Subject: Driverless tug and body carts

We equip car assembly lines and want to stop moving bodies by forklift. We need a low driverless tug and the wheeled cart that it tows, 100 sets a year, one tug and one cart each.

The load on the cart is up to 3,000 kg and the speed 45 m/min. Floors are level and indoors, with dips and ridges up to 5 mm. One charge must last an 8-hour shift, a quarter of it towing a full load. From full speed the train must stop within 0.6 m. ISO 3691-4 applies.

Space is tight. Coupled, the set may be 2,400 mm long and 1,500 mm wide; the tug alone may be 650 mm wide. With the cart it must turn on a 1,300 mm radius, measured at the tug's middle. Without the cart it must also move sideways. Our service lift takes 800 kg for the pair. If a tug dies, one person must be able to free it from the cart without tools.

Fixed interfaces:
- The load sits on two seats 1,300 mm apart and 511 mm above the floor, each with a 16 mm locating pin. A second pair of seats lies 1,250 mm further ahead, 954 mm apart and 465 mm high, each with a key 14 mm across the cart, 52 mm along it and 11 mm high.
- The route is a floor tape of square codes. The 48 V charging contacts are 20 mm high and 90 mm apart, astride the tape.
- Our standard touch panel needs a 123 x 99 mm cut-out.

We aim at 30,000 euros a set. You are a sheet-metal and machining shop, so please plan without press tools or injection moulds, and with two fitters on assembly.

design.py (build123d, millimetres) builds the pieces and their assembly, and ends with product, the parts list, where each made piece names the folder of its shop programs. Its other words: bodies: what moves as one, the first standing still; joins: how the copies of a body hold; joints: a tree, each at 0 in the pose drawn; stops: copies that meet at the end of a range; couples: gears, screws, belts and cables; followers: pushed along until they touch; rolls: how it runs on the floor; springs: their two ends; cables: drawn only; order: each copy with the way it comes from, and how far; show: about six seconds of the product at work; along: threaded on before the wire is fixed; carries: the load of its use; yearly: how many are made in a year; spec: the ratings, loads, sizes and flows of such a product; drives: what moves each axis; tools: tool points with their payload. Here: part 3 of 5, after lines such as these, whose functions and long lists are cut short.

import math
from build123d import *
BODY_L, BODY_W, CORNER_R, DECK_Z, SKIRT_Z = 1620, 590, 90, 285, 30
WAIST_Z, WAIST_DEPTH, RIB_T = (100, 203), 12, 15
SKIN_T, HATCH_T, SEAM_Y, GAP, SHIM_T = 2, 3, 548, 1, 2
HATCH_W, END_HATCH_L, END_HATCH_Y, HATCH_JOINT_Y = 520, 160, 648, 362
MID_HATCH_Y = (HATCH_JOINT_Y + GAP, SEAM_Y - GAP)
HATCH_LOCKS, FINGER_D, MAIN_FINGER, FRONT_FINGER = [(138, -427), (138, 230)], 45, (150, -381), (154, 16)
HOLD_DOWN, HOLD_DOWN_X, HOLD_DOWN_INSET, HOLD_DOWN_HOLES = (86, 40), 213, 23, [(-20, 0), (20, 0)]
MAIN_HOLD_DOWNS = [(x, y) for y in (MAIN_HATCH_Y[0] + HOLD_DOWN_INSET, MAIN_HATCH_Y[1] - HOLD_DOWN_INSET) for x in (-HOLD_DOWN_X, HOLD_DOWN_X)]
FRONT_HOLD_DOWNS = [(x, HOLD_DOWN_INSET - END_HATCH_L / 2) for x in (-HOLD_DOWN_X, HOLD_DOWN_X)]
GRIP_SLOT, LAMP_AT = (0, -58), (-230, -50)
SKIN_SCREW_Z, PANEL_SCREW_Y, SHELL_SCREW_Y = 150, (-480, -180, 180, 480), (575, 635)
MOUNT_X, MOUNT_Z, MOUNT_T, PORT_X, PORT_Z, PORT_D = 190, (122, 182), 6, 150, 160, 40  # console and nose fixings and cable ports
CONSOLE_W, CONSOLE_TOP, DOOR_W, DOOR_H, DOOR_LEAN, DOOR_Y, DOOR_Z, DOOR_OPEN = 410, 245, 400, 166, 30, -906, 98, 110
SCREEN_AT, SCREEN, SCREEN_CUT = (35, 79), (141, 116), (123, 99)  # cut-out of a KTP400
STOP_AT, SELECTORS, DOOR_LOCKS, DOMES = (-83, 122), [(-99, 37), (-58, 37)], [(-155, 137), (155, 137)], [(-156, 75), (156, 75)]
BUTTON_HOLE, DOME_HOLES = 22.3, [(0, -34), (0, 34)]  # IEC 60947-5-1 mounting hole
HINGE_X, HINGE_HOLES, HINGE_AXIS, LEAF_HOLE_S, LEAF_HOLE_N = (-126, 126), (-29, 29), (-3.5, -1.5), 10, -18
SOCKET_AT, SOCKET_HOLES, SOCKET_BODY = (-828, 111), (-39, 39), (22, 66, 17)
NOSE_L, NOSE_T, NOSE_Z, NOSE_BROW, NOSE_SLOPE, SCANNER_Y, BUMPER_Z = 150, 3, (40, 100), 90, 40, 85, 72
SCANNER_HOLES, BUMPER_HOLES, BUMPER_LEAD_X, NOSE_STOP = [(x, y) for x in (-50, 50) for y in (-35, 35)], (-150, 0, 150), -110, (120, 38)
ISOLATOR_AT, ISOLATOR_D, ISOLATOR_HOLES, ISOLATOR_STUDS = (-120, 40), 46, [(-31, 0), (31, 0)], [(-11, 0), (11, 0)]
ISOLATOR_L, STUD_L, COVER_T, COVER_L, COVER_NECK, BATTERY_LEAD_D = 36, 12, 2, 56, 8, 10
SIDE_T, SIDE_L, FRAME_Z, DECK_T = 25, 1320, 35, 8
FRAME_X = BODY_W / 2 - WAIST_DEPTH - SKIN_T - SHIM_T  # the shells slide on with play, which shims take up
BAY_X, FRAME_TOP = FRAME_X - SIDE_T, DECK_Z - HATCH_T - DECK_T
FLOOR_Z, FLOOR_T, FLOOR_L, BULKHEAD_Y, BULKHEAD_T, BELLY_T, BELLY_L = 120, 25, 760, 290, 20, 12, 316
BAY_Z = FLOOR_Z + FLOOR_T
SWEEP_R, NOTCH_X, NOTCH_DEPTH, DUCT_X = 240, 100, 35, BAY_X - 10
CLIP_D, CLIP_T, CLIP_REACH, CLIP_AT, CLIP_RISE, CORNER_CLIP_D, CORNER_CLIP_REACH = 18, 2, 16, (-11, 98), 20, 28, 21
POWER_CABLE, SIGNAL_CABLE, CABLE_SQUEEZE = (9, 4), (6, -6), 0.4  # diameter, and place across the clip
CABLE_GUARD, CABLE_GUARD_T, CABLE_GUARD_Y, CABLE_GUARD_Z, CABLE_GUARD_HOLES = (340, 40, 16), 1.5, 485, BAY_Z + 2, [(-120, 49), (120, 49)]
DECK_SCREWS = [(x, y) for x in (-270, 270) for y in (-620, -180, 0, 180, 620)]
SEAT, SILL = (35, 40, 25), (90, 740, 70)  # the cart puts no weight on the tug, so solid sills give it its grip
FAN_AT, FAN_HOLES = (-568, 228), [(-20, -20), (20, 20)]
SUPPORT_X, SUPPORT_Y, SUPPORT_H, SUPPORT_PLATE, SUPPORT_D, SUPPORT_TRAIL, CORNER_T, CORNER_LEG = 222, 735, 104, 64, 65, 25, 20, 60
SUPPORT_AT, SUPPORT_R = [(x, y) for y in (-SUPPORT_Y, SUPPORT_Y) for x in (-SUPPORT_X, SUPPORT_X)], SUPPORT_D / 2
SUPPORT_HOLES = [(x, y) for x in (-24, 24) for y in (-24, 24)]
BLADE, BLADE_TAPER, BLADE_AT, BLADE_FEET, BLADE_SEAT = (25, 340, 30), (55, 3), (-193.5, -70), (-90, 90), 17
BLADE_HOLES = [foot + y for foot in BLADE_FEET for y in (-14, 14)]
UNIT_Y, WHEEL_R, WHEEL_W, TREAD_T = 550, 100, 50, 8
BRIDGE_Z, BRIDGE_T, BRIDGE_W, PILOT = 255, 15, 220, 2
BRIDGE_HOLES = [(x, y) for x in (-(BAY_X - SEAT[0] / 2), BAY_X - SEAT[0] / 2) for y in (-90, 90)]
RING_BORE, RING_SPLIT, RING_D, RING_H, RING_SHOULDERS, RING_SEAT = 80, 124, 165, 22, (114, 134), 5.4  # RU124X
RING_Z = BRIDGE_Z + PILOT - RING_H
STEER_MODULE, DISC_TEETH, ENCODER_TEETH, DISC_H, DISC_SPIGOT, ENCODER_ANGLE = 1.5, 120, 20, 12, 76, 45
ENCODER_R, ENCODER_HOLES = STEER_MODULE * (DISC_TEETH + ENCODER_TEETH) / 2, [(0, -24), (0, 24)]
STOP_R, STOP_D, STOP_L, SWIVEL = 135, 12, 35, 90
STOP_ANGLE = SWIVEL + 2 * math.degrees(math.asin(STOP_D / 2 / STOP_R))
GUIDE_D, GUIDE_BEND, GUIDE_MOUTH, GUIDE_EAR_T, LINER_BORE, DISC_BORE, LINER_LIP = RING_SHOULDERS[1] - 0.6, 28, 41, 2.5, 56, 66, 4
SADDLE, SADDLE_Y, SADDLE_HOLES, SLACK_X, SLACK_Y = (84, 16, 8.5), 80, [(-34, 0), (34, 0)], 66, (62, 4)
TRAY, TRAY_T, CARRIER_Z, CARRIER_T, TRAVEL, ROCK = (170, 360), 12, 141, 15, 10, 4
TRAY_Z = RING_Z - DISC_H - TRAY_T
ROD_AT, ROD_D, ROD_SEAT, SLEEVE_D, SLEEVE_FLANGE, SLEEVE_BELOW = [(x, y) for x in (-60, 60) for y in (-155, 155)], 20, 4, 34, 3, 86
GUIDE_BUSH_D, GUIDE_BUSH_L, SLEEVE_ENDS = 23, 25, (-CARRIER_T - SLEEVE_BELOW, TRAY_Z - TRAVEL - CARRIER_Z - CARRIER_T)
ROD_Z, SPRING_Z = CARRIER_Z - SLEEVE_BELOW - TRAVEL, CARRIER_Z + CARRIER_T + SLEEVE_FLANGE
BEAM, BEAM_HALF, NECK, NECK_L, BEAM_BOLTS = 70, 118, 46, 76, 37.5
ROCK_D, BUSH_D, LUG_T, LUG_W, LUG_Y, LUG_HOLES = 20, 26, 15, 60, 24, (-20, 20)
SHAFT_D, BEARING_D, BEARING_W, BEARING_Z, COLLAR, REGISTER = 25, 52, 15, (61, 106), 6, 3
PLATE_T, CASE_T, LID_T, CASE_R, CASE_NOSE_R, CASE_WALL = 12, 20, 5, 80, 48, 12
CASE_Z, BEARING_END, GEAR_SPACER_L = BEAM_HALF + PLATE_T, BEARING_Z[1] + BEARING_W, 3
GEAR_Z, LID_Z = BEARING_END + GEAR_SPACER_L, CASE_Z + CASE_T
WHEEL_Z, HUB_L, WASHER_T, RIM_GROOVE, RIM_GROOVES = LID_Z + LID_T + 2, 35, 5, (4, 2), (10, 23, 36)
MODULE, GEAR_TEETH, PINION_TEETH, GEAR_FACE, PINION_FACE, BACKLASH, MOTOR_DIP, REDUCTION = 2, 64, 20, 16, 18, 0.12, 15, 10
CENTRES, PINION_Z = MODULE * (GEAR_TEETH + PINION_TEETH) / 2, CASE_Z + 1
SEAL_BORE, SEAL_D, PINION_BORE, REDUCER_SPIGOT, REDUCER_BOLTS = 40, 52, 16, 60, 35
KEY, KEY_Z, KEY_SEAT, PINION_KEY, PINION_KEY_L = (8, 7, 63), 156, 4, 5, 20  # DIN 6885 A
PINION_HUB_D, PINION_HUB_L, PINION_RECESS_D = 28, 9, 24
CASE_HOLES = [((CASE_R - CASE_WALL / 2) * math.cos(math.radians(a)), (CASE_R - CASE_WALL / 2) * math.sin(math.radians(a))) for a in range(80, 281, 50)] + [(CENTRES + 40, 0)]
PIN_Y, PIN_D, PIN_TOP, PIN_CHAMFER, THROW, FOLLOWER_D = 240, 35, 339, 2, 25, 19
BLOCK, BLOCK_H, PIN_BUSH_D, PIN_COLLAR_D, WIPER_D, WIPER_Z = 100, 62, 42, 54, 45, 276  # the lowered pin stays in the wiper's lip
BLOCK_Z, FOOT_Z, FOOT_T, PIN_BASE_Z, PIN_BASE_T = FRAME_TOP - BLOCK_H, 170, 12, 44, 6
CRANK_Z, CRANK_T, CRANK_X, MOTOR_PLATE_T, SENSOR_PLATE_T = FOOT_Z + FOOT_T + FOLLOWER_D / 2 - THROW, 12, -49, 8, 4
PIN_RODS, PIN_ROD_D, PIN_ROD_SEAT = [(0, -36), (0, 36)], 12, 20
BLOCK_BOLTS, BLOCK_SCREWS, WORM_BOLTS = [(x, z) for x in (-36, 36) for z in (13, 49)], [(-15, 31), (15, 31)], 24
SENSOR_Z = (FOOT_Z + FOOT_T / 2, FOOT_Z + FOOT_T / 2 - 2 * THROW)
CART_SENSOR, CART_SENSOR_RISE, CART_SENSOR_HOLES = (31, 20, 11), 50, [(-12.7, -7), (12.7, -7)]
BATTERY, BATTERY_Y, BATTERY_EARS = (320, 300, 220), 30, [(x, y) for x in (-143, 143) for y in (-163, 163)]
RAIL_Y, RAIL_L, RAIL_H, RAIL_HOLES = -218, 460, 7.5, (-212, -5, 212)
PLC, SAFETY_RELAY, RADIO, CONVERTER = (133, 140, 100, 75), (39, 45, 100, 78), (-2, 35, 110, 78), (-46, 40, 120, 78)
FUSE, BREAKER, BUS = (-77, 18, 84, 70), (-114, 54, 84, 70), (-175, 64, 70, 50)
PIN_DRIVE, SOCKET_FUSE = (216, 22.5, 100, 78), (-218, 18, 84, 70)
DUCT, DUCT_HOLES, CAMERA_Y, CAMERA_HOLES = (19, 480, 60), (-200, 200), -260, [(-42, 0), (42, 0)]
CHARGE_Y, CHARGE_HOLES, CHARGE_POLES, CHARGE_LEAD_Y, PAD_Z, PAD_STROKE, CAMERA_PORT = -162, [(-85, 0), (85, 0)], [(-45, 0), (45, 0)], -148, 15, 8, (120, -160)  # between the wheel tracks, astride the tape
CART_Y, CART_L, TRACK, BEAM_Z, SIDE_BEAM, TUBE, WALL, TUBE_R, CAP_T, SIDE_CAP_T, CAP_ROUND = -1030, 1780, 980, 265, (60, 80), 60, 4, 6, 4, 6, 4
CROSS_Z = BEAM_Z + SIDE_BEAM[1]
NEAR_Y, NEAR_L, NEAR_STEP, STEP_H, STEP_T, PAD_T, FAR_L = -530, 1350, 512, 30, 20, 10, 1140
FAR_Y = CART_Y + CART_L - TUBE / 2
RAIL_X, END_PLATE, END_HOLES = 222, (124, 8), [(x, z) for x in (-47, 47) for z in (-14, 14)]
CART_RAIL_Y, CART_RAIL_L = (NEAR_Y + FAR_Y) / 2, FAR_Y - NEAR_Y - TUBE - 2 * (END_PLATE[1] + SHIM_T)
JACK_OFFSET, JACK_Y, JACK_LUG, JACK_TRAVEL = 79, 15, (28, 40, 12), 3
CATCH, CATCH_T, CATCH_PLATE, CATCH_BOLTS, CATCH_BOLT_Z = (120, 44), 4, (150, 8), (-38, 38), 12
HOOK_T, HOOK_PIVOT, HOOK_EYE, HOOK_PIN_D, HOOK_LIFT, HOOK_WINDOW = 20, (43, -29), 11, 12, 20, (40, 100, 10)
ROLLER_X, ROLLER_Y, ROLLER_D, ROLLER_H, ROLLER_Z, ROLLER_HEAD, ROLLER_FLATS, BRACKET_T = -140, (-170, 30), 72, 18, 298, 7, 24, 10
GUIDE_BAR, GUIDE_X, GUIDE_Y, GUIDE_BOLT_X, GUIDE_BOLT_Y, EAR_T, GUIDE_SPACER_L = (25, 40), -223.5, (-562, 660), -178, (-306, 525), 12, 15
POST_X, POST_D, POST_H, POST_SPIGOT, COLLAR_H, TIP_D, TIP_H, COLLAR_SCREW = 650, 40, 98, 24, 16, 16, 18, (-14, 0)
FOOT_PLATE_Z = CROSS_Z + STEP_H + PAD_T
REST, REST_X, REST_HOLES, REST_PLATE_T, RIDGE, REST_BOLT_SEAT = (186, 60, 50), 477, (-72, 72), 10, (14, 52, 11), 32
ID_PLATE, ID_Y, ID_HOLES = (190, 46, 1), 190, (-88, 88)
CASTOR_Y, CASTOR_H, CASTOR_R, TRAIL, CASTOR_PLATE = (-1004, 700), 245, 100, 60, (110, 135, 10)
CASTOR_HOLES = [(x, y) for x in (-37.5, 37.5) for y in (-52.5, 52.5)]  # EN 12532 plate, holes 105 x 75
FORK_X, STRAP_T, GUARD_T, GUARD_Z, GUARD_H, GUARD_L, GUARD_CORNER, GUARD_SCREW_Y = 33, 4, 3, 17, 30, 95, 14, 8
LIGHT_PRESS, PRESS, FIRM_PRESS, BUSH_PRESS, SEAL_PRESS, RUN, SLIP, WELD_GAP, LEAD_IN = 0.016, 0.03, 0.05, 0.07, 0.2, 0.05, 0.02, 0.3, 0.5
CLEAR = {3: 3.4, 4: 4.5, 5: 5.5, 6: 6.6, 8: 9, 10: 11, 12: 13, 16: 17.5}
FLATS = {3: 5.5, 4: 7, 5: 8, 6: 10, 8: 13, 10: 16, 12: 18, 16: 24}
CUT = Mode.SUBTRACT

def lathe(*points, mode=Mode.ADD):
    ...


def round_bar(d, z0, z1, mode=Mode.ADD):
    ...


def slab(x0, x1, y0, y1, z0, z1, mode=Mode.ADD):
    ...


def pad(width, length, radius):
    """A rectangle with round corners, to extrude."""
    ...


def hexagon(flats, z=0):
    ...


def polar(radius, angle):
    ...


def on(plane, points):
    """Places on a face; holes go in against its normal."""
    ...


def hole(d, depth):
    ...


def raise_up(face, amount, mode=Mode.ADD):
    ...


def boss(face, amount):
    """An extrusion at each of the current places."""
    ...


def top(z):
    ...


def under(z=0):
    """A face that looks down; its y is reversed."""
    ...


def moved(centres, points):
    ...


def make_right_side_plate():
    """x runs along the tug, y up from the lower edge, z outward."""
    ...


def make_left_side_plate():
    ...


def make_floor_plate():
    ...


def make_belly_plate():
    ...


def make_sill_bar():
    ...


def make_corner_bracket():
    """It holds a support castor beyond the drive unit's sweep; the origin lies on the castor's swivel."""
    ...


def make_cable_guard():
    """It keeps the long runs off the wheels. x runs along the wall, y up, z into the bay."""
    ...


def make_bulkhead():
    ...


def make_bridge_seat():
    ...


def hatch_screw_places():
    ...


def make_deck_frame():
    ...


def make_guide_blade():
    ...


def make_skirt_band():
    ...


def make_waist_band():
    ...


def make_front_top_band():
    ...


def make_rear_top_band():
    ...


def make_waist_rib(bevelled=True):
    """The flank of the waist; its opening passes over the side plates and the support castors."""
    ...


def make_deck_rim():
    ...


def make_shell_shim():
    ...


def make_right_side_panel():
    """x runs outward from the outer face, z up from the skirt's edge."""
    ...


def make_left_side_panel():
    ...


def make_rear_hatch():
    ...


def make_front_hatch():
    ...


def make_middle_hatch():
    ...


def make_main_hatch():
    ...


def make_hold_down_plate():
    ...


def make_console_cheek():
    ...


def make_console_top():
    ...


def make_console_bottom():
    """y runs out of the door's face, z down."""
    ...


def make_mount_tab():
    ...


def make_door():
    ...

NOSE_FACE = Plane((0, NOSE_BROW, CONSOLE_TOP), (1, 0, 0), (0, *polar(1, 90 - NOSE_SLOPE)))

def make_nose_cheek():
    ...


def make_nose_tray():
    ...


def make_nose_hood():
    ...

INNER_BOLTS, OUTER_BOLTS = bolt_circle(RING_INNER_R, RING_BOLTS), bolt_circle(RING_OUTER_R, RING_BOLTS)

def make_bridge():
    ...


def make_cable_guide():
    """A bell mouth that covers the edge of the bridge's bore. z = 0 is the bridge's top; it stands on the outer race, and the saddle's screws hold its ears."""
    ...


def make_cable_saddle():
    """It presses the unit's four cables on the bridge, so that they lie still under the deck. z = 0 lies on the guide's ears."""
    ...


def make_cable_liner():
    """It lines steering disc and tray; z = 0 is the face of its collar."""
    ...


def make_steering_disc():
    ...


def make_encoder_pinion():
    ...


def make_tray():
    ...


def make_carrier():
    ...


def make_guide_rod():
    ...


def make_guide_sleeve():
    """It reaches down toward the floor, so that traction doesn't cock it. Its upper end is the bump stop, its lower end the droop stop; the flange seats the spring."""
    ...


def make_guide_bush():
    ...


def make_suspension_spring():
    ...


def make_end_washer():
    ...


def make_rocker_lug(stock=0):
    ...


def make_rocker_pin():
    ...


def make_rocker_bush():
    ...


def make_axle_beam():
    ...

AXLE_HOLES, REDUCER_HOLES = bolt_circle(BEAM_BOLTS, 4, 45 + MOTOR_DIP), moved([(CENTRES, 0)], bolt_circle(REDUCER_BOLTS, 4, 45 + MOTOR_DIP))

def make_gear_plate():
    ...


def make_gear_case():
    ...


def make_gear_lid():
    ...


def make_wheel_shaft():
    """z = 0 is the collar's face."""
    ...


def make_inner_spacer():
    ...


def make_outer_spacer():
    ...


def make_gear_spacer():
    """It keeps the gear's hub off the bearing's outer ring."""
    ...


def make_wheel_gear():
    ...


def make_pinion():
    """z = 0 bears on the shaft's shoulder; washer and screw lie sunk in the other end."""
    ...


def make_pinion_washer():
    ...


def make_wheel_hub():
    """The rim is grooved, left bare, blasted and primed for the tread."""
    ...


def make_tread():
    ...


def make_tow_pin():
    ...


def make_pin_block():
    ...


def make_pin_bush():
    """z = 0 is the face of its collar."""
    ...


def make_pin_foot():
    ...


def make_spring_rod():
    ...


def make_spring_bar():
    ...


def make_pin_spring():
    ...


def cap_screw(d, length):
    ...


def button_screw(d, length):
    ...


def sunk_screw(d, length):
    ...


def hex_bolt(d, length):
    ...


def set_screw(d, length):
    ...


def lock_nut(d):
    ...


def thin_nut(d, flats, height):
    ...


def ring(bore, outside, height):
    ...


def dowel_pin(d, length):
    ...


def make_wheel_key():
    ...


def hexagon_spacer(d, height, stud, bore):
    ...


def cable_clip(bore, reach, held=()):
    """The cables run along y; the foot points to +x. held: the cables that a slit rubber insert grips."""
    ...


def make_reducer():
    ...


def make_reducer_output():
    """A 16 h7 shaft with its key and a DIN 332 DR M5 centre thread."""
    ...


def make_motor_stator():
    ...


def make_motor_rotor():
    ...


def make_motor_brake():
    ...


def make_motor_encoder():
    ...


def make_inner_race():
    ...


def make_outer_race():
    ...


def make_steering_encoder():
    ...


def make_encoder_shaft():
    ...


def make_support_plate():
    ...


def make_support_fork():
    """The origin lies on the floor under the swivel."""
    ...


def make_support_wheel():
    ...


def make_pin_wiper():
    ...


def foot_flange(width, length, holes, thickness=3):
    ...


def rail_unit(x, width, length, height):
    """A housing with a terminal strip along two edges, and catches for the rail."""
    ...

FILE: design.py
def make_charging_block():
    """z runs down from the floor plate. Each pad is pressed down by a spring inside it."""
    with BuildPart() as block:
        raise_up(pad(190, 44, 6), 6)
        raise_up(pad(150, 44, 6), FLOOR_Z - FRAME_Z)
        with on(top(6), CHARGE_HOLES):
            hole(CLEAR[6], 6)
        with Locations(*CHARGE_POLES):
            slab(-12.1, 12.1, -8.1, 8.1, 60, FLOOR_Z - FRAME_Z, CUT)
            slab(-16, 16, -12, 12, 57 - PAD_STROKE, 60, CUT)
    return block.part


def make_charging_pad():
    face = FLOOR_Z - PAD_Z
    with BuildPart() as contact:
        raise_up(top(face - 8) * pad(40, 40, 8), 8)
        chamfer(edges().group_by(Axis.Z)[-1], 6)
        slab(-12, 12, -8, 8, 60, face - 8)
        slab(-15, 15, -11, 11, 57, 60)
    return contact.part


def fan_frame():
    raise_up(pad(50, 50, 4), 15)
    with on(top(15), FAN_HOLES):
        hole(CLEAR[4], 15)


def make_fan():
    with BuildPart() as fan:
        fan_frame()
        round_bar(45, 0, 15, CUT)
        round_bar(22, 1, 14)
        with PolarLocations(0, 5):
            slab(0, 23, -1, 1, 2, 13)
    return fan.part


def make_fan_guard():
    with BuildPart() as guard:
        with BuildSketch():
            for radius in (24, 16, 8):
                Circle(radius)
                Circle(radius - 1.5, mode=CUT)
            SlotCenterToCenter(math.dist(*FAN_HOLES), 1.5, rotation=45)
            with Locations(*FAN_HOLES):
                Circle(4.5)
                Circle(CLEAR[4] / 2, mode=CUT)
        extrude(amount=1.5)
    return guard.part


def make_sounder():
    with BuildPart() as sounder:
        fan_frame()
        lathe((0, 0), (21, 0), (8, 9), (0, 9), mode=CUT)
    return sounder.part


def make_scanner():
    with BuildPart() as base:
        raise_up(pad(130, 104, 12), 62)
        with on(under(), SCANNER_HOLES):
            hole(5, 12)
    return base.part


def make_scanner_head():
    with BuildPart() as head:
        lathe((0, 0), (48, 0), (48, 6), (36, 10), (48, 42), (50, 42), (50, 50), (28, 52), (26, 60), (0, 60))
    return head.part


def make_bumper():
    with BuildPart() as bumper:
        raise_up(pad(400, 50, 6), 45)
        fillet(edges().group_by(Axis.Z)[-1], 5)
        with on(top(45), [(x, 0) for x in BUMPER_HOLES]):
            hole(CLEAR[5], 45)
            hole(11, 39)
    return bumper.part


def knob_spindle(mode):
    lathe((0, -13), (8, -13), (8, -10), (5, -10), (5, 5), (0, 5), mode=mode)


def make_isolator():
    with BuildPart() as switch:
        foot_flange(76, 56, ISOLATOR_HOLES, 5)
        round_bar(ISOLATOR_D, -ISOLATOR_L, 0)
        with Locations(*ISOLATOR_STUDS):
            round_bar(14, -ISOLATOR_L - STUD_L, -ISOLATOR_L)
        knob_spindle(CUT)
    return switch.part


def make_isolator_cover():
    """A closed cup over the studs and their lugs, with a wall between them and a close-fitting neck for each lead. The isolator's two nuts hold its ears behind the hood."""
    inside, floor = ISOLATOR_D + 0.4, COVER_T - COVER_L
    with BuildPart() as cover:
        round_bar(inside + 2 * COVER_T, -COVER_L, -SKIN_T)
        with BuildSketch(top(-SKIN_T)):
            SlotCenterToCenter(math.dist(*ISOLATOR_HOLES), 14)
        extrude(amount=-COVER_T)
        round_bar(inside, floor, -SKIN_T, CUT)
        slab(-COVER_T / 2, COVER_T / 2, -inside / 2, inside / 2, floor, -ISOLATOR_L - 0.5)
        with Locations(*ISOLATOR_STUDS):
            round_bar(BATTERY_LEAD_D + 2 * COVER_T, -COVER_L - COVER_NECK, -COVER_L)
            round_bar(BATTERY_LEAD_D, -COVER_L - COVER_NECK, floor, CUT)
        with on(top(-SKIN_T), ISOLATOR_HOLES):
            hole(CLEAR[4], COVER_T)
    return cover.part


def make_isolator_knob():
    with BuildPart() as knob:
        knob_spindle(Mode.ADD)
        round_bar(44, 5, 11)
        raise_up(top(11) * pad(12, 42, 4), 16)
    return knob.part


# ======== Bought fittings of the console and the deck; z = 0 is the panel's face
def make_screen():
    with BuildPart() as screen:
        raise_up(pad(*SCREEN, 3), 6)
        chamfer(edges().group_by(Axis.Z)[-1], 1.5)
        slab(0.5 - SCREEN_CUT[0] / 2, SCREEN_CUT[0] / 2 - 0.5, 0.5 - SCREEN_CUT[1] / 2, SCREEN_CUT[1] / 2 - 0.5, -33, 0)
        slab(-59, 59, -23, 54, 4.5, 6, CUT)
        with Locations(*[(x, -33) for x in (-33, -11, 11, 33)]):  # function keys
            boss(top(6) * pad(16, 12, 2), 0.8)
        with Locations((-SCREEN_CUT[0] / 2, 20), (SCREEN_CUT[0] / 2, 20)):  # notches for the clips
            slab(-4, 4, -8, 8, -14, -10, CUT)
    return screen.part


def make_screen_glass():
    with BuildPart() as glass:
        slab(-59, 59, -23, 54, 4.5, 6)
        slab(-47.5, 47.5, -14, 40, 5.4, 6, CUT)
    return glass.part


def make_screen_clip():
    """x = 0 is the side of the screen."""
    with BuildPart() as clip:
        slab(0, 8, -8, 8, -14, -SKIN_T)
        slab(-3.5, 0, -8, 8, -14, -10)
    return clip.part


def make_antenna():
    with BuildPart() as antenna:
        with BuildSketch(Plane.XZ):
            with BuildLine():
                Polyline((0, 36), (0, -14), (6, -14), (6, 0), (42, 0), (42, 3), (40, 5), (29, 5), (28, 10))
                ThreePointArc((28, 10), (19.5, 28), (0, 36))
            make_face()
        revolve(axis=Axis.Z)
        with on(top(5), DOME_HOLES):
            hole(CLEAR[4], 5)
    return antenna.part


def button_body(collar):
    lathe((0, -42), (10.5, -42), (10.5, -14), (11, -14), (11, 0), (14, 0), (14, collar - 1), (13, collar), (0, collar))


def make_stop_button():
    with BuildPart() as button:
        button_body(10)
    return button.part


def make_stop_cap():
    with BuildPart() as cap:
        lathe((0, 10), (14, 10), (15, 26), (20, 28), (20, 36), (17, 40), (0, 42))
    return cap.part


def make_selector():
    with BuildPart() as selector:
        button_body(12)
        raise_up(top(12) * pad(7, 25, 2), 13)
    return selector.part


def make_legend_holder():
    with BuildPart() as holder:
        raise_up(Pos(0, 8) * pad(30, 46, 3), 1)
        round_bar(BUTTON_HOLE, 0, 1, CUT)
    return holder.part


def make_legend():
    with BuildPart() as legend:
        slab(-13.5, 13.5, 15, 30, 0, 1)
    return legend.part


def make_lock():
    with BuildPart() as lock:
        lathe((7, -14), (11, -14), (11, 0), (14, 0), (14, 2), (12, 4), (7, 4))
    return lock.part


def make_lock_spindle():
    with BuildPart() as spindle:
        round_bar(13.9, -14.1, 0)
        slab(-4, 4, -4, 4, -16.9, 3.5)
        round_bar(5, -16.9, -7, CUT)
    return spindle.part


def lock_cam(grip):
    """It points along +y and catches at the depth of grip."""
    with BuildPart() as cam:
        slab(-8, 8, -8, 19, -17.1, -14.1)
        slab(-8, 8, 16.5, 19, -17.1, -grip)
        slab(-8, 8, 16.5, 26, -grip - 3, -grip)
        slab(-4, 4, -4, 4, -17.1, -14.1, CUT)
    return cam.part


def make_plug():
    with BuildPart() as plug:
        lathe((0, 0), (4.9, 0), (4.9, -8), (5.6, -8), (6.4, -HATCH_T - 0.6), (6.4, -HATCH_T), (5.9, -HATCH_T), (5.9, 0), (11, 0), (10, 2.5), (0, 4))
        with PolarLocations(0, 4):
            slab(0, 7, -1, 1, -8, 0, CUT)
    return plug.part


def make_grommet():
    r = PORT_D / 2
    with BuildPart() as grommet:
        lathe((r - 5, -3), (r + 1.5, -3), (r + 1.5, 0), (r, 0), (r, SKIN_T), (r + 1.5, SKIN_T), (r + 1.5, SKIN_T + 3), (r - 5, SKIN_T + 3))
    return grommet.part


HINGE_FRAME = Plane((0, *HINGE_AXIS), (0, 1, 0), (1, 0, 0))


def make_hinge_leaf():
    with BuildPart() as leaf:
        with Locations(HINGE_FRAME):
            round_bar(6, -15, 15)
            round_bar(3, -60, 60)
            with Locations(Rot(0, 0, DOOR_OPEN)):  # the door falls on this lip
                slab(0, 7, -HINGE_AXIS[1], 1.5 - HINGE_AXIS[1], -15, 15)
        slab(-15, 15, -2 * SKIN_T, -SKIN_T, -8, HINGE_AXIS[1])
        slab(-60, 60, -2 * SKIN_T, -SKIN_T, -26, -7)
        with on(Plane.XZ.offset(2 * SKIN_T), [(x, LEAF_HOLE_N) for x in HINGE_HOLES]):
            hole(CLEAR[4], SKIN_T)
    return leaf.part


def make_door_leaf():
    with BuildPart() as leaf:
        slab(-60, 60, 1, 17, -2 * SKIN_T, -SKIN_T)
        for start, end in ((-60, -15.2), (15.2, 60)):
            slab(start, end, HINGE_AXIS[0], 1, -2 * SKIN_T, -SKIN_T)
            with Locations(HINGE_FRAME):
                round_bar(6, start, end)
        with Locations(HINGE_FRAME):
            round_bar(3.1, -60, 60, CUT)
        with on(top(-SKIN_T), [(x, LEAF_HOLE_S) for x in HINGE_HOLES]):
            hole(CLEAR[4], SKIN_T)
    return leaf.part


def bulkhead_socket():
    with BuildPart() as socket:
        raise_up(pad(28, 92, 12), 4)
        raise_up(pad(*SOCKET_BODY[:2], 6), SOCKET_BODY[2])
        slab(-8, 8, -28, 28, -10, 0)
        with on(top(4), [(0, z) for z in SOCKET_HOLES]):
            hole(CLEAR[3], 4)
    return socket.part


def make_socket_cap():
    with BuildPart() as cap:
        raise_up(top(7.5) * pad(26, 94, 10), 14)
        fillet(edges().group_by(Axis.Z)[-1], 4)
        slab(-15, 15, -3, 3, 9, 24)  # locking stirrup and its thumb piece
        slab(-8, 8, -3, 6, 24, 28)
        for y, eye in ((-8, 13), (-34, 15)):  # the stirrup's eyes and the lid's ears, each with a rivet
            with Locations(Plane.YZ.shift_origin((0, y, 12.5))):
                round_bar(eye, -14.5, 14.5)
                round_bar(4, -16, 16)
        raise_up(pad(*SOCKET_BODY[:2], 6), SOCKET_BODY[2], CUT)
        with Locations(*[(0, y) for y in SOCKET_HOLES]):
            round_bar(7, 0, 7.5, CUT)
    return cap.part


# ======== Cart castors; the origin lies on the floor under the swivel
CROWN_Z, CASTOR_TOP = 228, CASTOR_H - 5

def make_castor_top():
    with BuildPart() as plate:
        raise_up(top(CASTOR_TOP) * pad(*CASTOR_PLATE[:2], 10), CASTOR_H - CASTOR_TOP)
        lathe((0, CASTOR_TOP), (45, CASTOR_TOP), (45, CROWN_Z + 5), (38, CROWN_Z), (12, CROWN_Z), (12, CROWN_Z - 9.1), (20, CROWN_Z - 9.1), (20, CROWN_Z - 13), (0, CROWN_Z - 13))
        with Locations(*CASTOR_HOLES):
            boss(hexagon(FLATS[8], CASTOR_TOP - 5), 5)
            round_bar(8, CASTOR_H, CASTOR_H + 24)
    return plate.part


def fork_plan(z, radius, centre, tail, inset):
    r, t = radius - inset, tail - inset
    a, b, c, d = (r, centre, z), (t, 150 + inset, z), (-t, 150 + inset, z), (-r, centre, z)
    return Face(Wire([Edge.make_three_point_arc(d, (0, centre - r, z), a), Edge.make_line(a, b), Edge.make_line(b, c), Edge.make_line(c, d)]))


def fork_shell(tail):
    """The pressed crown and legs; tail: the side view from behind the leg to the crown."""
    for inset, roof, mode in ((0, CROWN_Z, Mode.ADD), (4, CROWN_Z - 9, CUT)):
        loft([fork_plan(160, FORK_X, -8, FORK_X, inset), fork_plan(roof, 47, 0, FORK_X, inset)], ruled=True, mode=mode)
        raise_up(fork_plan(70, FORK_X, -8, FORK_X, inset), 90, mode)
    spot = lambda y, z: (-60, y, z)
    side = [Edge.make_line(spot(-50, CROWN_Z + 1), spot(-50, 203)), Edge.make_spline([spot(-50, 203), spot(-8, 182), spot(22, 140), spot(TRAIL - 21, 94)]),
            Edge.make_three_point_arc(spot(TRAIL - 21, 94), spot(TRAIL, 78), spot(TRAIL + 22, 100)), Edge.make_line(spot(TRAIL + 22, 100), spot(TRAIL + 25, 152)),
            Edge.make_three_point_arc(spot(TRAIL + 25, 152), spot(TRAIL + 30, 170), spot(TRAIL + 44, 182)), *Wire.make_polygon([spot(TRAIL + 44, 182), *[spot(*p) for p in tail], spot(-50, CROWN_Z + 1)], close=False).edges()]
    extrude(Face(Wire(side)), 120, dir=(1, 0, 0), mode=Mode.INTERSECT)
    for way in (-1, 1):  # stiffening beads
        with Locations(Plane((way * (FORK_X - 0.5), TRAIL - 21, 112), z_dir=(way * 0.075, -0.11, 1))):
            round_bar(6, 0, 95)
    round_bar(24.1, CROWN_Z - 10, CROWN_Z, CUT)
    with Locations(Plane.YZ.shift_origin((0, TRAIL, CASTOR_R))):
        round_bar(12.2, -50, 50, CUT)


def make_brake_fork():
    with BuildPart() as fork:
        fork_shell([(148, 186), (148, 196), (105, 214), (70, CROWN_Z + 1)])
        slab(-FORK_X + 1, FORK_X - 1, 122, 146, 191, 195)
        raise_up(Pos(0, 152, 194) * pad(64, 30, 10), 5)  # pedal
        raise_up(Pos(0, -46, 213) * pad(28, 10, 4.5), 3)  # lip pressed out of the crown
    return fork.part


def make_lock_fork():
    with BuildPart() as fork:
        fork_shell([(TRAIL + 44, 212), (70, CROWN_Z + 1)])
        with Locations(Pos(0, -42, 218) * Rot(32, 0, 0)):  # pedal of the direction lock
            slab(-12, 12, -52, 0, -6, 0)
            boss(Pos(0, -58, -7) * pad(70, 22, 9), 8)
    return fork.part


def castor_wheel(web, rib):
    half = [(6.1, 28.8), (15, 28.8), (15, 25), (23, 25), (25, web / 2), (78, web / 2), (81, 24), (86, 24)]
    with BuildPart() as wheel:
        lathe(*half, *[(r, -z) for r, z in half[::-1]])
        with PolarLocations(0, 6, 10):
            slab(20, 82, -rib / 2, rib / 2, -21, 21)
    return wheel.part


def make_castor_tread():
    with BuildPart() as tread:
        lathe((86, -25), (95, -25), (98.5, -22), (CASTOR_R, -14), (CASTOR_R, 14), (98.5, 22), (95, 25), (86, 25))
    return tread.part


# ======== Places
X, Y, Z = Vector(1, 0, 0), Vector(0, 1, 0), Vector(0, 0, 1)
HERE, BOTH = [Pos()], [Pos(), Rot(0, 0, 180)]
ALONG_X, FACE_REAR, DOWN = Location(Plane.YZ), Location(Plane.XZ), Rot(180, 0, 0)


def within(frames, *more):
    """Each place of the later lists in each place of the earlier ones."""
    for places in more:
        frames = [frame * place for frame in frames for place in (places if isinstance(places, list) else [places])]
    return frames


def spots(points, z=0):
    return [Pos(x, y, z) for x, y in points]


def up(*heights):
    return [Pos(0, 0, z) for z in heights]


def placed(piece, *frames):
    return [place * piece for place in within(HERE, *frames)]


def point(frame, *p):
    return (frame * Pos(*p)).position


def outward(frame):
    return point(frame, 0, 0, 1) - frame.position


UNITS = within(BOTH, Pos(0, -UNIT_Y))
AXLES = within(UNITS, BOTH, Pos(0, 0, WHEEL_R) * ALONG_X)
TRAINS = within(AXLES, Rot(0, 0, -MOTOR_DIP))
MOTORS = within(TRAINS, Pos(CENTRES, 0, BEAM_HALF) * Rot(0, 0, MOTOR_DIP))
PINIONS = within(TRAINS, Pos(CENTRES, 0) * Rot(0, 0, 180 / PINION_TEETH))
ENCODERS = within(UNITS, Rot(0, 0, ENCODER_ANGLE) * Pos(ENCODER_R, 0, BRIDGE_Z + BRIDGE_T))
ENCODER_PINIONS = within(ENCODERS, Pos(0, 0, -45.5) * Rot(0, 0, 180 / ENCODER_TEETH))
LUGS = within(UNITS, BOTH, Pos(0, LUG_Y + LUG_T, WHEEL_R) * FACE_REAR)
SADDLES = within(UNITS, Pos(0, SADDLE_Y, BRIDGE_Z + BRIDGE_T + GUIDE_EAR_T))
UNIT_CLIPS = within(UNITS, BOTH, Pos(*CLIP_AT, CARRIER_Z + CARRIER_T + CLIP_RISE))
CLIPS = UNIT_CLIPS + within(BOTH, Pos(0, -BULKHEAD_Y - BULKHEAD_T / 2, FRAME_TOP - NOTCH_DEPTH), BOTH, Pos(-NOTCH_X, 0))
SUPPORTS = spots(SUPPORT_AT)
CORNER_BRACKETS = within(BOTH, [Pos(side * SUPPORT_X, SUPPORT_Y, SUPPORT_H + CORNER_T / 2) * Rot(0, 90 - 90 * side, 0) for side in (1, -1)])
CORNER_CLIPS = [Pos(x, y, SUPPORT_H + CORNER_T + CLIP_RISE) * Rot(0, 0, turn) for (x, y), turn in zip(SUPPORT_AT, (225, 315, 135, 45))]
CABLE_GUARDS = within(BOTH, [Pos(-BAY_X, way * CABLE_GUARD_Y, CABLE_GUARD_Z) * ALONG_X for way in (-1, 1)])
SHELLS = within(BOTH, Pos(0, -BODY_L / 2))
HOLD_DOWNS = [Pos(x, y, DECK_Z) * Rot(0, 0, 180 * (y > 0)) for x, y in MAIN_HOLD_DOWNS] + within([Pos(0, END_HATCH_Y)], spots(FRONT_HOLD_DOWNS, DECK_Z))
TABS = within(SHELLS, Pos(0, WAIST_DEPTH, sum(MOUNT_Z) / 2) * FACE_REAR, BOTH, Pos(MOUNT_X, 0))
NOSE, DOOR = Pos(0, BODY_L / 2), Pos(0, DOOR_Y, DOOR_Z) * Rot(90 - DOOR_LEAN, 0, 0)
HINGES = within([DOOR], [Pos(x, 0) for x in HINGE_X])
BUMPER = NOSE * Pos(0, NOSE_L, BUMPER_Z) * Rot(-90, 0, 0)
STOPS = [DOOR * Pos(*STOP_AT), NOSE * NOSE_FACE.location * Pos(*NOSE_STOP)]
ISOLATOR = NOSE * NOSE_FACE.location * Pos(*ISOLATOR_AT)
KNOBS, CONSOLE_LOCKS, DECK_LOCKS = within([DOOR], spots(SELECTORS)), within([DOOR], spots(DOOR_LOCKS)), within(spots(HATCH_LOCKS, DECK_Z), Rot(0, 0, -90))
SOCKETS = within([Pos(0, *SOCKET_AT)], BOTH, Pos(CONSOLE_W / 2, 0) * ALONG_X)
PIN, HOOK = Pos(0, PIN_Y), Pos(0, PIN_Y + HOOK_PIVOT[0], CROSS_Z + HOOK_PIVOT[1])
WORM, CRANK = PIN * Pos(-BLOCK / 2 - MOTOR_PLATE_T, 0, CRANK_Z) * ALONG_X, PIN * Pos(CRANK_X, 0, CRANK_Z) * ALONG_X
SENSOR_PLATE = PIN * Pos(BLOCK / 2, 0, BLOCK_Z) * ALONG_X
SENSORS, CART_EYE = within([SENSOR_PLATE], [Pos(0, z - BLOCK_Z) for z in SENSOR_Z]), SENSOR_PLATE * Pos(0, CART_SENSOR_RISE, SENSOR_PLATE_T)
FANS = [Pos(BAY_X, *FAN_AT) * ALONG_X * Rot(0, 180, 90), Pos(-BAY_X, *FAN_AT) * ALONG_X]
CAMERA, CHARGER = Pos(0, CAMERA_Y, FLOOR_Z) * DOWN, Pos(0, CHARGE_Y, FLOOR_Z) * DOWN
SIDE_BEAMS = within([Pos(0, CART_Y + CART_L / 2, BEAM_Z + SIDE_BEAM[1] / 2)], BOTH, Pos(TRACK / 2, 0))
NEAR, FAR = Pos(0, NEAR_Y, CROSS_Z + TUBE / 2), Pos(0, FAR_Y, CROSS_Z + TUBE / 2)
RAIL_ENDS = within([Pos(x, CART_RAIL_Y, CROSS_Z + TUBE / 2) for x in (-RAIL_X, RAIL_X)], BOTH, Pos(0, CART_RAIL_L / 2 + END_PLATE[1] + SHIM_T) * FACE_REAR)
CATCH_ENDS = within([PIN * Pos(0, 0, CROSS_Z + TUBE / 2)], BOTH, Pos(TUBE / 2 - RAIL_X, 0) * ALONG_X)
RAIL_SEATS, CATCH_SEATS = within(RAIL_ENDS, spots(END_HOLES)), within(CATCH_ENDS, [Pos(y, CATCH_BOLT_Z) for y in CATCH_BOLTS])
JACK_SCREWS = within([FAR * Pos(-RAIL_X, -TUBE / 2 - JACK_Y)], BOTH[::-1], ALONG_X)
JACKS = within([FAR * Pos(-RAIL_X, -TUBE / 2)], [Pos(x - JACK_LUG[2] / 2, 0) * ALONG_X for x in (-JACK_OFFSET, JACK_OFFSET)])
POSTS = within([Pos(0, NEAR_Y, FOOT_PLATE_Z)], BOTH, Pos(POST_X, 0))
RESTS = [Pos(x, FAR_Y, CROSS_Z + TUBE) for x in (REST_X, -REST_X)]
ROLLERS, GUIDE_BOLTS = [Pos(ROLLER_X, y) for y in ROLLER_Y], [Pos(GUIDE_BOLT_X, y) for y in GUIDE_BOLT_Y]
NUMBERS = within(SIDE_BEAMS, Pos(SIDE_BEAM[0] / 2, ID_Y - CART_L / 2) * ALONG_X)
CASTORS = [Pos(x, y) for y in CASTOR_Y for x in (TRACK / 2, -TRACK / 2)]
HUBS = within(CASTORS, Pos(0, TRAIL, CASTOR_R))
RAIL_UNITS = {"Safety PLC": PLC, "Safety relay": SAFETY_RELAY, "Wireless client": RADIO, "Converter": CONVERTER, "Control fuse": FUSE, "Main breaker": BREAKER, "Bus block": BUS, "Pin drive": PIN_DRIVE, "Socket fuse": SOCKET_FUSE}


def on_rail(unit):
    return Pos(unit[0], RAIL_Y, BAY_Z) * rail_unit(*unit)


if __name__ == "__main__":
    assembly = Compound(children=[
        Pos(0, 0, FLOOR_Z) * make_floor_plate(),  # Floor plate-1
        Pos(BAY_X, 0, FRAME_Z) * ALONG_X * make_right_side_plate(),  # Right side plate-1
        Pos(-BAY_X, 0, FRAME_Z) * ALONG_X * make_left_side_plate(),  # Left side plate-1
        Pos(0, BATTERY_Y, FRAME_Z) * make_belly_plate(),  # Belly plate-1
        *placed(make_sill_bar(), BOTH, Pos(BAY_X - SILL[0] / 2, 0, FLOOR_Z - SILL[2])),  # Sill bar
        *placed(make_corner_bracket(), CORNER_BRACKETS),  # Corner bracket
        *placed(make_cable_guard(), CABLE_GUARDS),  # Cable guard
        *placed(button_screw(4, 10), CABLE_GUARDS, spots(CABLE_GUARD_HOLES, CABLE_GUARD_T)),  # Cable guard screw
        *placed(make_bulkhead(), BOTH, Pos(0, -BULKHEAD_Y, BAY_Z) * FACE_REAR),  # Bulkhead
        *placed(make_bridge_seat(), UNITS, spots(BRIDGE_HOLES, BRIDGE_Z - SEAT[2])),  # Bridge seat
        Pos(0, 0, FRAME_TOP) * make_deck_frame(),  # Deck frame-1
        *placed(sunk_screw(8, 25), spots(DECK_SCREWS, FRAME_TOP + DECK_T)),  # Deck screw
        Pos(*BLADE_AT, FRAME_TOP + DECK_T) * make_guide_blade(),  # Guide blade-1
        *placed(cap_screw(8, 25), Pos(*BLADE_AT, FRAME_TOP + DECK_T + BLADE_SEAT), [Pos(0, y) for y in BLADE_HOLES]),  # Blade screw
        *placed(make_support_plate(), SUPPORTS, up(SUPPORT_H)),  # Support plate
        *placed(make_support_fork(), SUPPORTS),  # Support fork
        *placed(make_support_wheel(), SUPPORTS, Pos(0, SUPPORT_TRAIL, SUPPORT_R) * ALONG_X),  # Support wheel
        *placed(cap_screw(6, 16), SUPPORTS, spots(SUPPORT_HOLES, SUPPORT_H - 4), DOWN),  # Support screw

        *placed(make_skirt_band(), SHELLS, up(SKIRT_Z)),  # Skirt band
        *placed(make_waist_rib(), SHELLS, [Pos(0, 0, WAIST_Z[0] - RIB_T), Pos(0, 0, WAIST_Z[1] + RIB_T) * Rot(0, 180, 0)]),  # Waist rib
        *placed(make_waist_band(), SHELLS, up(WAIST_Z[0])),  # Waist band
        SHELLS[0] * Pos(0, 0, WAIST_Z[1] + RIB_T) * make_rear_top_band(),  # Rear top band-1
        SHELLS[1] * Pos(0, 0, WAIST_Z[1] + RIB_T) * make_front_top_band(),  # Front top band-1
        *placed(make_deck_rim(), SHELLS, up(DECK_Z - HATCH_T)),  # Deck rim
        *placed(make_grommet(), SHELLS, [Pos(x, WAIST_DEPTH + SKIN_T, PORT_Z) * FACE_REAR for x in (-PORT_X, PORT_X)]),  # Grommet
        *placed(make_shell_shim(), BOTH, [Pos(FRAME_X, way * sum(SHELL_SCREW_Y) / 2, SKIN_SCREW_Z) * ALONG_X for way in (-1, 1)]),  # Shell shim
        *placed(button_screw(6, 16), BOTH, Pos(BODY_W / 2 - WAIST_DEPTH, 0, SKIN_SCREW_Z) * ALONG_X, [Pos(way * y, 0) for way in (-1, 1) for y in SHELL_SCREW_Y]),  # Shell screw
        Pos(BODY_W / 2, 0, SKIRT_Z) * make_right_side_panel(),  # Right side panel-1
        Pos(-BODY_W / 2, 0, SKIRT_Z) * make_left_side_panel(),  # Left side panel-1
        *placed(button_screw(6, 12), BOTH, Pos(FRAME_X + SKIN_T, 0, SKIN_SCREW_Z) * ALONG_X, [Pos(y, 0) for y in PANEL_SCREW_Y]),  # Panel screw
        Pos(0, -END_HATCH_Y, DECK_Z - HATCH_T) * make_rear_hatch(),  # Rear hatch-1
        Pos(0, 0, DECK_Z - HATCH_T) * make_main_hatch(),  # Main hatch-1
        Pos(0, sum(MID_HATCH_Y) / 2, DECK_Z - HATCH_T) * make_middle_hatch(),  # Middle hatch-1
        Pos(0, END_HATCH_Y, DECK_Z - HATCH_T) * make_front_hatch(),  # Front hatch-1
        *placed(sunk_screw(4, 10), spots(hatch_screw_places(), DECK_Z)),  # Hatch screw
        *placed(make_hold_down_plate(), HOLD_DOWNS),  # Hold-down plate
        *placed(sunk_screw(4, 8), HOLD_DOWNS, spots(HOLD_DOWN_HOLES, HATCH_T)),  # Hold-down screw
        Pos(0, -END_HATCH_Y, DECK_Z) * Pos(*LAMP_AT) * make_plug(),  # Blanking plug-1
        *placed(make_lock(), CONSOLE_LOCKS + DECK_LOCKS),  # Lock
        *placed(make_lock_spindle(), CONSOLE_LOCKS + DECK_LOCKS),  # Lock spindle
        *placed(lock_cam(2 * SKIN_T), CONSOLE_LOCKS),  # Door cam
        *placed(lock_cam(HATCH_T + DECK_T), DECK_LOCKS),  # Hatch cam
        *placed(button_screw(5, 8), CONSOLE_LOCKS + DECK_LOCKS, Pos(0, 0, -17.1) * DOWN),  # Cam screw
        *placed(thin_nut(22, 27, 4), within(CONSOLE_LOCKS + KNOBS + STOPS, up(-SKIN_T)) + within(DECK_LOCKS, up(-HATCH_T)), DOWN),  # Panel nut

        *placed(make_console_cheek(), SHELLS[0], [Pos(x, 0) * ALONG_X for x in (CONSOLE_W / 2 - SKIN_T, -CONSOLE_W / 2)]),  # Console cheek
        SHELLS[0] * make_console_top(),  # Console top-1
        DOOR * Rot(90, 0, 0) * make_console_bottom(),  # Console bottom-1
        *placed(make_mount_tab(), TABS),  # Mount tab
        *placed(button_screw(6, 8), TABS, [Pos(0, z - sum(MOUNT_Z) / 2, -SKIN_T) for z in MOUNT_Z], DOWN),  # Mount screw
        DOOR * Pos(0, 0, -SKIN_T) * make_door(),  # Door-1
        *placed(make_hinge_leaf(), HINGES),  # Hinge leaf
        *placed(make_door_leaf(), HINGES),  # Door leaf
        *placed(button_screw(4, 10), HINGES, [Pos(x, LEAF_HOLE_S) for x in HINGE_HOLES]),  # Door screw
        *placed(lock_nut(4), HINGES, [Pos(x, LEAF_HOLE_S, -2 * SKIN_T) for x in HINGE_HOLES], DOWN),  # Door nut
        *placed(button_screw(4, 10), HINGES, [Pos(x, -2 * SKIN_T, LEAF_HOLE_N) * FACE_REAR for x in HINGE_HOLES]),  # Hinge screw
        *placed(lock_nut(4), HINGES, [Pos(x, 0, LEAF_HOLE_N) * FACE_REAR for x in HINGE_HOLES], DOWN),  # Hinge nut
        DOOR * Pos(*SCREEN_AT) * make_screen(),  # Screen-1
        DOOR * Pos(*SCREEN_AT) * make_screen_glass(),  # Screen glass-1
        *placed(make_screen_clip(), DOOR * Pos(*SCREEN_AT) * Pos(0, 20), BOTH, Pos(SCREEN_CUT[0] / 2 - 0.5, 0)),  # Screen clip
        *placed(make_antenna(), DOOR, spots(DOMES)),  # Antenna
        *placed(button_screw(4, 14), DOOR, spots(moved(DOMES, DOME_HOLES), 5)),  # Antenna screw
        *placed(lock_nut(4), DOOR, spots(moved(DOMES, DOME_HOLES), -SKIN_T), DOWN),  # Antenna nut
        STOPS[0] * ring(BUTTON_HOLE, 75, 1),  # Stop disc-1
        *placed(make_stop_button(), [STOPS[0] * Pos(0, 0, 1), STOPS[1]]),  # Stop button
        *placed(make_stop_cap(), [STOPS[0] * Pos(0, 0, 1), STOPS[1]]),  # Stop cap
        *placed(make_legend_holder(), KNOBS),  # Legend holder
        *placed(make_legend(), KNOBS, up(1)),  # Legend
        *placed(make_selector(), KNOBS, up(1)),  # Selector
        SOCKETS[0] * bulkhead_socket(),  # Pendant socket-1
        SOCKETS[1] * bulkhead_socket(),  # Charging socket-1
        *placed(make_socket_cap(), SOCKETS),  # Socket cap
        *placed(cap_screw(3, 12), SOCKETS, [Pos(0, z, 4) for z in SOCKET_HOLES]),  # Socket screw
        *placed(lock_nut(3), SOCKETS, [Pos(0, z, -SKIN_T) for z in SOCKET_HOLES], DOWN),  # Socket nut

        *placed(make_nose_cheek(), NOSE, [Pos(x, 0) * ALONG_X for x in (CONSOLE_W / 2 - SKIN_T, -CONSOLE_W / 2)]),  # Nose cheek
        NOSE * make_nose_tray(),  # Nose tray-1
        NOSE * make_nose_hood(),  # Nose hood-1
        NOSE * Pos(0, SCANNER_Y, NOSE_Z[0] + NOSE_T) * make_scanner(),  # Scanner-1
        NOSE * Pos(0, SCANNER_Y, NOSE_Z[0] + NOSE_T + 62) * make_scanner_head(),  # Scanner head-1
        *placed(button_screw(5, 12), NOSE, spots(moved([(0, SCANNER_Y)], SCANNER_HOLES), NOSE_Z[0]), DOWN),  # Scanner screw
        BUMPER * make_bumper(),  # Bumper-1
        *placed(cap_screw(5, 16), BUMPER, [Pos(x, 0, 6) for x in BUMPER_HOLES]),  # Bumper screw
        *placed(lock_nut(5), BUMPER, [Pos(x, 0, -NOSE_T) for x in BUMPER_HOLES], DOWN),  # Bumper nut
        ISOLATOR * make_isolator(),  # Isolator-1
        ISOLATOR * make_isolator_knob(),  # Isolator knob-1
        ISOLATOR * make_isolator_cover(),  # Isolator cover-1
        *placed(button_screw(4, 16), ISOLATOR, spots(ISOLATOR_HOLES, 5)),  # Isolator screw
        *placed(lock_nut(4), ISOLATOR, spots(ISOLATOR_HOLES, -SKIN_T - COVER_T), DOWN),  # Isolator nut

        *placed(make_bridge(), UNITS, up(BRIDGE_Z)),  # Bridge
        *placed(sunk_screw(10, 35), UNITS, spots(BRIDGE_HOLES, BRIDGE_Z + BRIDGE_T)),  # Bridge screw
        *placed(make_outer_race(), UNITS, up(RING_Z)),  # Outer race
        *placed(make_inner_race(), UNITS, up(RING_Z)),  # Inner race
        *placed(cap_screw(5, 25), UNITS, spots(OUTER_BOLTS, RING_Z + RING_SEAT), DOWN),  # Race screw
        *placed(dowel_pin(STOP_D, STOP_L), UNITS, spots([polar(STOP_R, -90 + side * STOP_ANGLE) for side in (-1, 1)], BRIDGE_Z + BRIDGE_T - STOP_L)),  # Bridge dowel
        *placed(make_cable_guide(), UNITS, up(BRIDGE_Z + BRIDGE_T)),  # Cable guide
        *placed(make_cable_saddle(), SADDLES),  # Cable saddle
        *placed(sunk_screw(4, 20), SADDLES, spots(SADDLE_HOLES, SADDLE[2])),  # Saddle screw
        *placed(make_steering_encoder(), ENCODERS),  # Steering encoder
        *placed(make_encoder_shaft(), ENCODERS, Rot(0, 0, 180 / ENCODER_TEETH)),  # Encoder shaft
        *placed(cap_screw(3, 10), ENCODERS, spots(ENCODER_HOLES, 3)),  # Encoder screw
        *placed(make_encoder_pinion(), ENCODER_PINIONS),  # Encoder pinion
        *placed(set_screw(3, 6), ENCODER_PINIONS, Pos(8.5, 0, 10.5) * ALONG_X),  # Encoder set screw
        *placed(make_steering_disc(), UNITS, up(RING_Z - DISC_H)),  # Steering disc
        *placed(make_cable_liner(), UNITS, up(RING_Z + REGISTER)),  # Cable liner
        *placed(make_tray(), UNITS, up(TRAY_Z)),  # Tray
        *placed(cap_screw(5, 35), UNITS, spots(INNER_BOLTS, TRAY_Z), DOWN),  # Tray screw
        *placed(dowel_pin(STOP_D, STOP_L), UNITS, Pos(0, -STOP_R, TRAY_Z)),  # Tray dowel
        *placed(make_guide_rod(), UNITS, spots(ROD_AT, ROD_Z)),  # Guide rod
        *placed(hex_bolt(12, 30), UNITS, spots(ROD_AT, TRAY_Z + TRAY_T)),  # Rod bolt
        *placed(make_end_washer(), within(UNITS, spots(ROD_AT, ROD_Z), DOWN) + within(AXLES, up(WHEEL_Z + HUB_L))),  # End washer
        *placed(hex_bolt(10, 25), within(UNITS, spots(ROD_AT, ROD_Z), DOWN) + within(AXLES, up(WHEEL_Z + HUB_L)), up(WASHER_T)),  # End bolt
        *placed(make_suspension_spring(), UNITS, spots(ROD_AT, SPRING_Z)),  # Suspension spring
        *placed(make_guide_sleeve(), UNITS, spots(ROD_AT, CARRIER_Z + CARRIER_T)),  # Guide sleeve
        *placed(make_guide_bush(), UNITS, up(SLEEVE_ENDS[1] - GUIDE_BUSH_L, SLEEVE_ENDS[0]), spots(ROD_AT, CARRIER_Z + CARRIER_T)),  # Guide bush
        *placed(make_carrier(), UNITS, up(CARRIER_Z)),  # Carrier
        *placed(hexagon_spacer(5, CLIP_RISE, 8, 10), within(UNIT_CLIPS, Pos(CLIP_REACH, 0)) + CORNER_CLIPS, up(-CLIP_RISE)),  # Clip spacer
        *placed(cable_clip(CLIP_D, CLIP_REACH, (POWER_CABLE, SIGNAL_CABLE)), CLIPS),  # Cable clip
        *placed(cable_clip(CORNER_CLIP_D, CORNER_CLIP_REACH), CORNER_CLIPS, Pos(-CORNER_CLIP_REACH, 0)),  # Corner clip
        *placed(button_screw(5, 10), within(CLIPS, Pos(CLIP_REACH, 0)) + CORNER_CLIPS, up(CLIP_T)),  # Clip screw
        *placed(make_rocker_lug(), LUGS),  # Rocker lug
        *placed(cap_screw(8, 30), UNITS, BOTH, [Pos(x, LUG_Y + LUG_T / 2, CARRIER_Z + CARRIER_T) for x in LUG_HOLES]),  # Lug screw
        *placed(set_screw(6, 20), LUGS, Pos(0, RUN / 2 - LUG_W / 2, LUG_T / 2) * FACE_REAR),  # Lug set screw
        *placed(make_rocker_pin(), UNITS, Pos(0, 0, WHEEL_R) * FACE_REAR),  # Rocker pin
        *placed(make_rocker_bush(), UNITS, Pos(0, LUG_Y - 0.1, WHEEL_R) * FACE_REAR),  # Rocker bush
        *placed(make_axle_beam(), AXLES[::2]),  # Axle beam

        *placed(make_wheel_shaft(), TRAINS, up(BEARING_Z[0])),  # Wheel shaft
        *placed(ring(SHAFT_D, 33.6, BEARING_W), AXLES, up(*BEARING_Z)),  # Wheel bearing inner
        *placed(ring(34.2, BEARING_D, BEARING_W), AXLES, up(*BEARING_Z)),  # Wheel bearing outer
        *placed(make_inner_spacer(), AXLES, up(BEARING_Z[0] + BEARING_W)),  # Inner spacer
        *placed(make_outer_spacer(), AXLES, up(BEARING_Z[0] + BEARING_W)),  # Outer spacer
        *placed(make_gear_spacer(), AXLES, up(BEARING_END)),  # Gear spacer
        *placed(make_gear_plate(), TRAINS, up(BEAM_HALF)),  # Gear plate
        *placed(sunk_screw(8, 30), TRAINS, spots(AXLE_HOLES, CASE_Z)),  # Plate screw
        *placed(make_reducer(), MOTORS),  # Reducer
        *placed(make_reducer_output(), PINIONS, up(BEAM_HALF)),  # Reducer output
        *placed(make_motor_stator(), MOTORS),  # Motor stator
        *placed(make_motor_rotor(), MOTORS),  # Motor rotor
        *placed(make_motor_brake(), MOTORS),  # Motor brake
        *placed(make_motor_encoder(), MOTORS),  # Motor encoder
        *placed(sunk_screw(6, 25), TRAINS, spots(REDUCER_HOLES, CASE_Z)),  # Reducer screw
        *placed(make_pinion(), PINIONS, up(PINION_Z - PINION_HUB_L)),  # Pinion
        *placed(make_pinion_washer(), PINIONS, up(PINION_Z + PINION_FACE - WASHER_T)),  # Pinion washer
        *placed(sunk_screw(5, 16), PINIONS, up(PINION_Z + PINION_FACE)),  # Pinion screw
        *placed(make_wheel_key(), TRAINS, Pos(SHAFT_D / 2 - KEY_SEAT, 0, KEY_Z)),  # Wheel key
        *placed(make_wheel_gear(), TRAINS, up(GEAR_Z)),  # Wheel gear
        *placed(make_gear_case(), TRAINS, up(CASE_Z)),  # Gear case
        *placed(make_gear_lid(), TRAINS, up(LID_Z)),  # Gear lid
        *placed(ring(SEAL_BORE, SEAL_D + SEAL_PRESS, LID_T), TRAINS, up(LID_Z)),  # Lip seal
        *placed(sunk_screw(5, 35), TRAINS, spots(CASE_HOLES, LID_Z + LID_T)),  # Lid screw
        *placed(make_wheel_hub(), TRAINS, up(WHEEL_Z)),  # Wheel hub
        *placed(make_tread(), TRAINS, up(WHEEL_Z)),  # Tread

        PIN * Pos(0, 0, BLOCK_Z) * make_pin_block(),  # Pin block-1
        *placed(cap_screw(10, 35), [Pos(x, BULKHEAD_Y + BULKHEAD_T, BLOCK_Z + z) for x, z in BLOCK_BOLTS], Rot(-90, 0, 0)),  # Block bolt
        PIN * Pos(0, 0, FRAME_TOP) * make_pin_bush(),  # Pin bush-1
        PIN * Pos(0, 0, WIPER_Z) * make_pin_wiper(),  # Pin wiper-1
        PIN * Pos(0, 0, FOOT_Z + FOOT_T) * make_tow_pin(),  # Tow pin-1
        PIN * Pos(0, 0, FOOT_Z) * make_pin_foot(),  # Pin foot-1
        PIN * Pos(0, 0, FOOT_Z) * DOWN * sunk_screw(10, 30),  # Foot screw-1
        *placed(make_spring_rod(), PIN, spots(PIN_RODS, PIN_BASE_Z + PIN_BASE_T)),  # Spring rod
        *placed(cap_screw(6, 55), PIN, spots(PIN_RODS, FRAME_TOP)),  # Spring rod screw
        *placed(make_pin_spring(), PIN, spots(PIN_RODS, PIN_BASE_Z + PIN_BASE_T)),  # Pin spring
        PIN * Pos(0, 0, PIN_BASE_Z) * make_spring_bar(),  # Spring bar-1
        *placed(sunk_screw(6, 16), PIN, spots(PIN_RODS, PIN_BASE_Z), DOWN),  # Bar screw
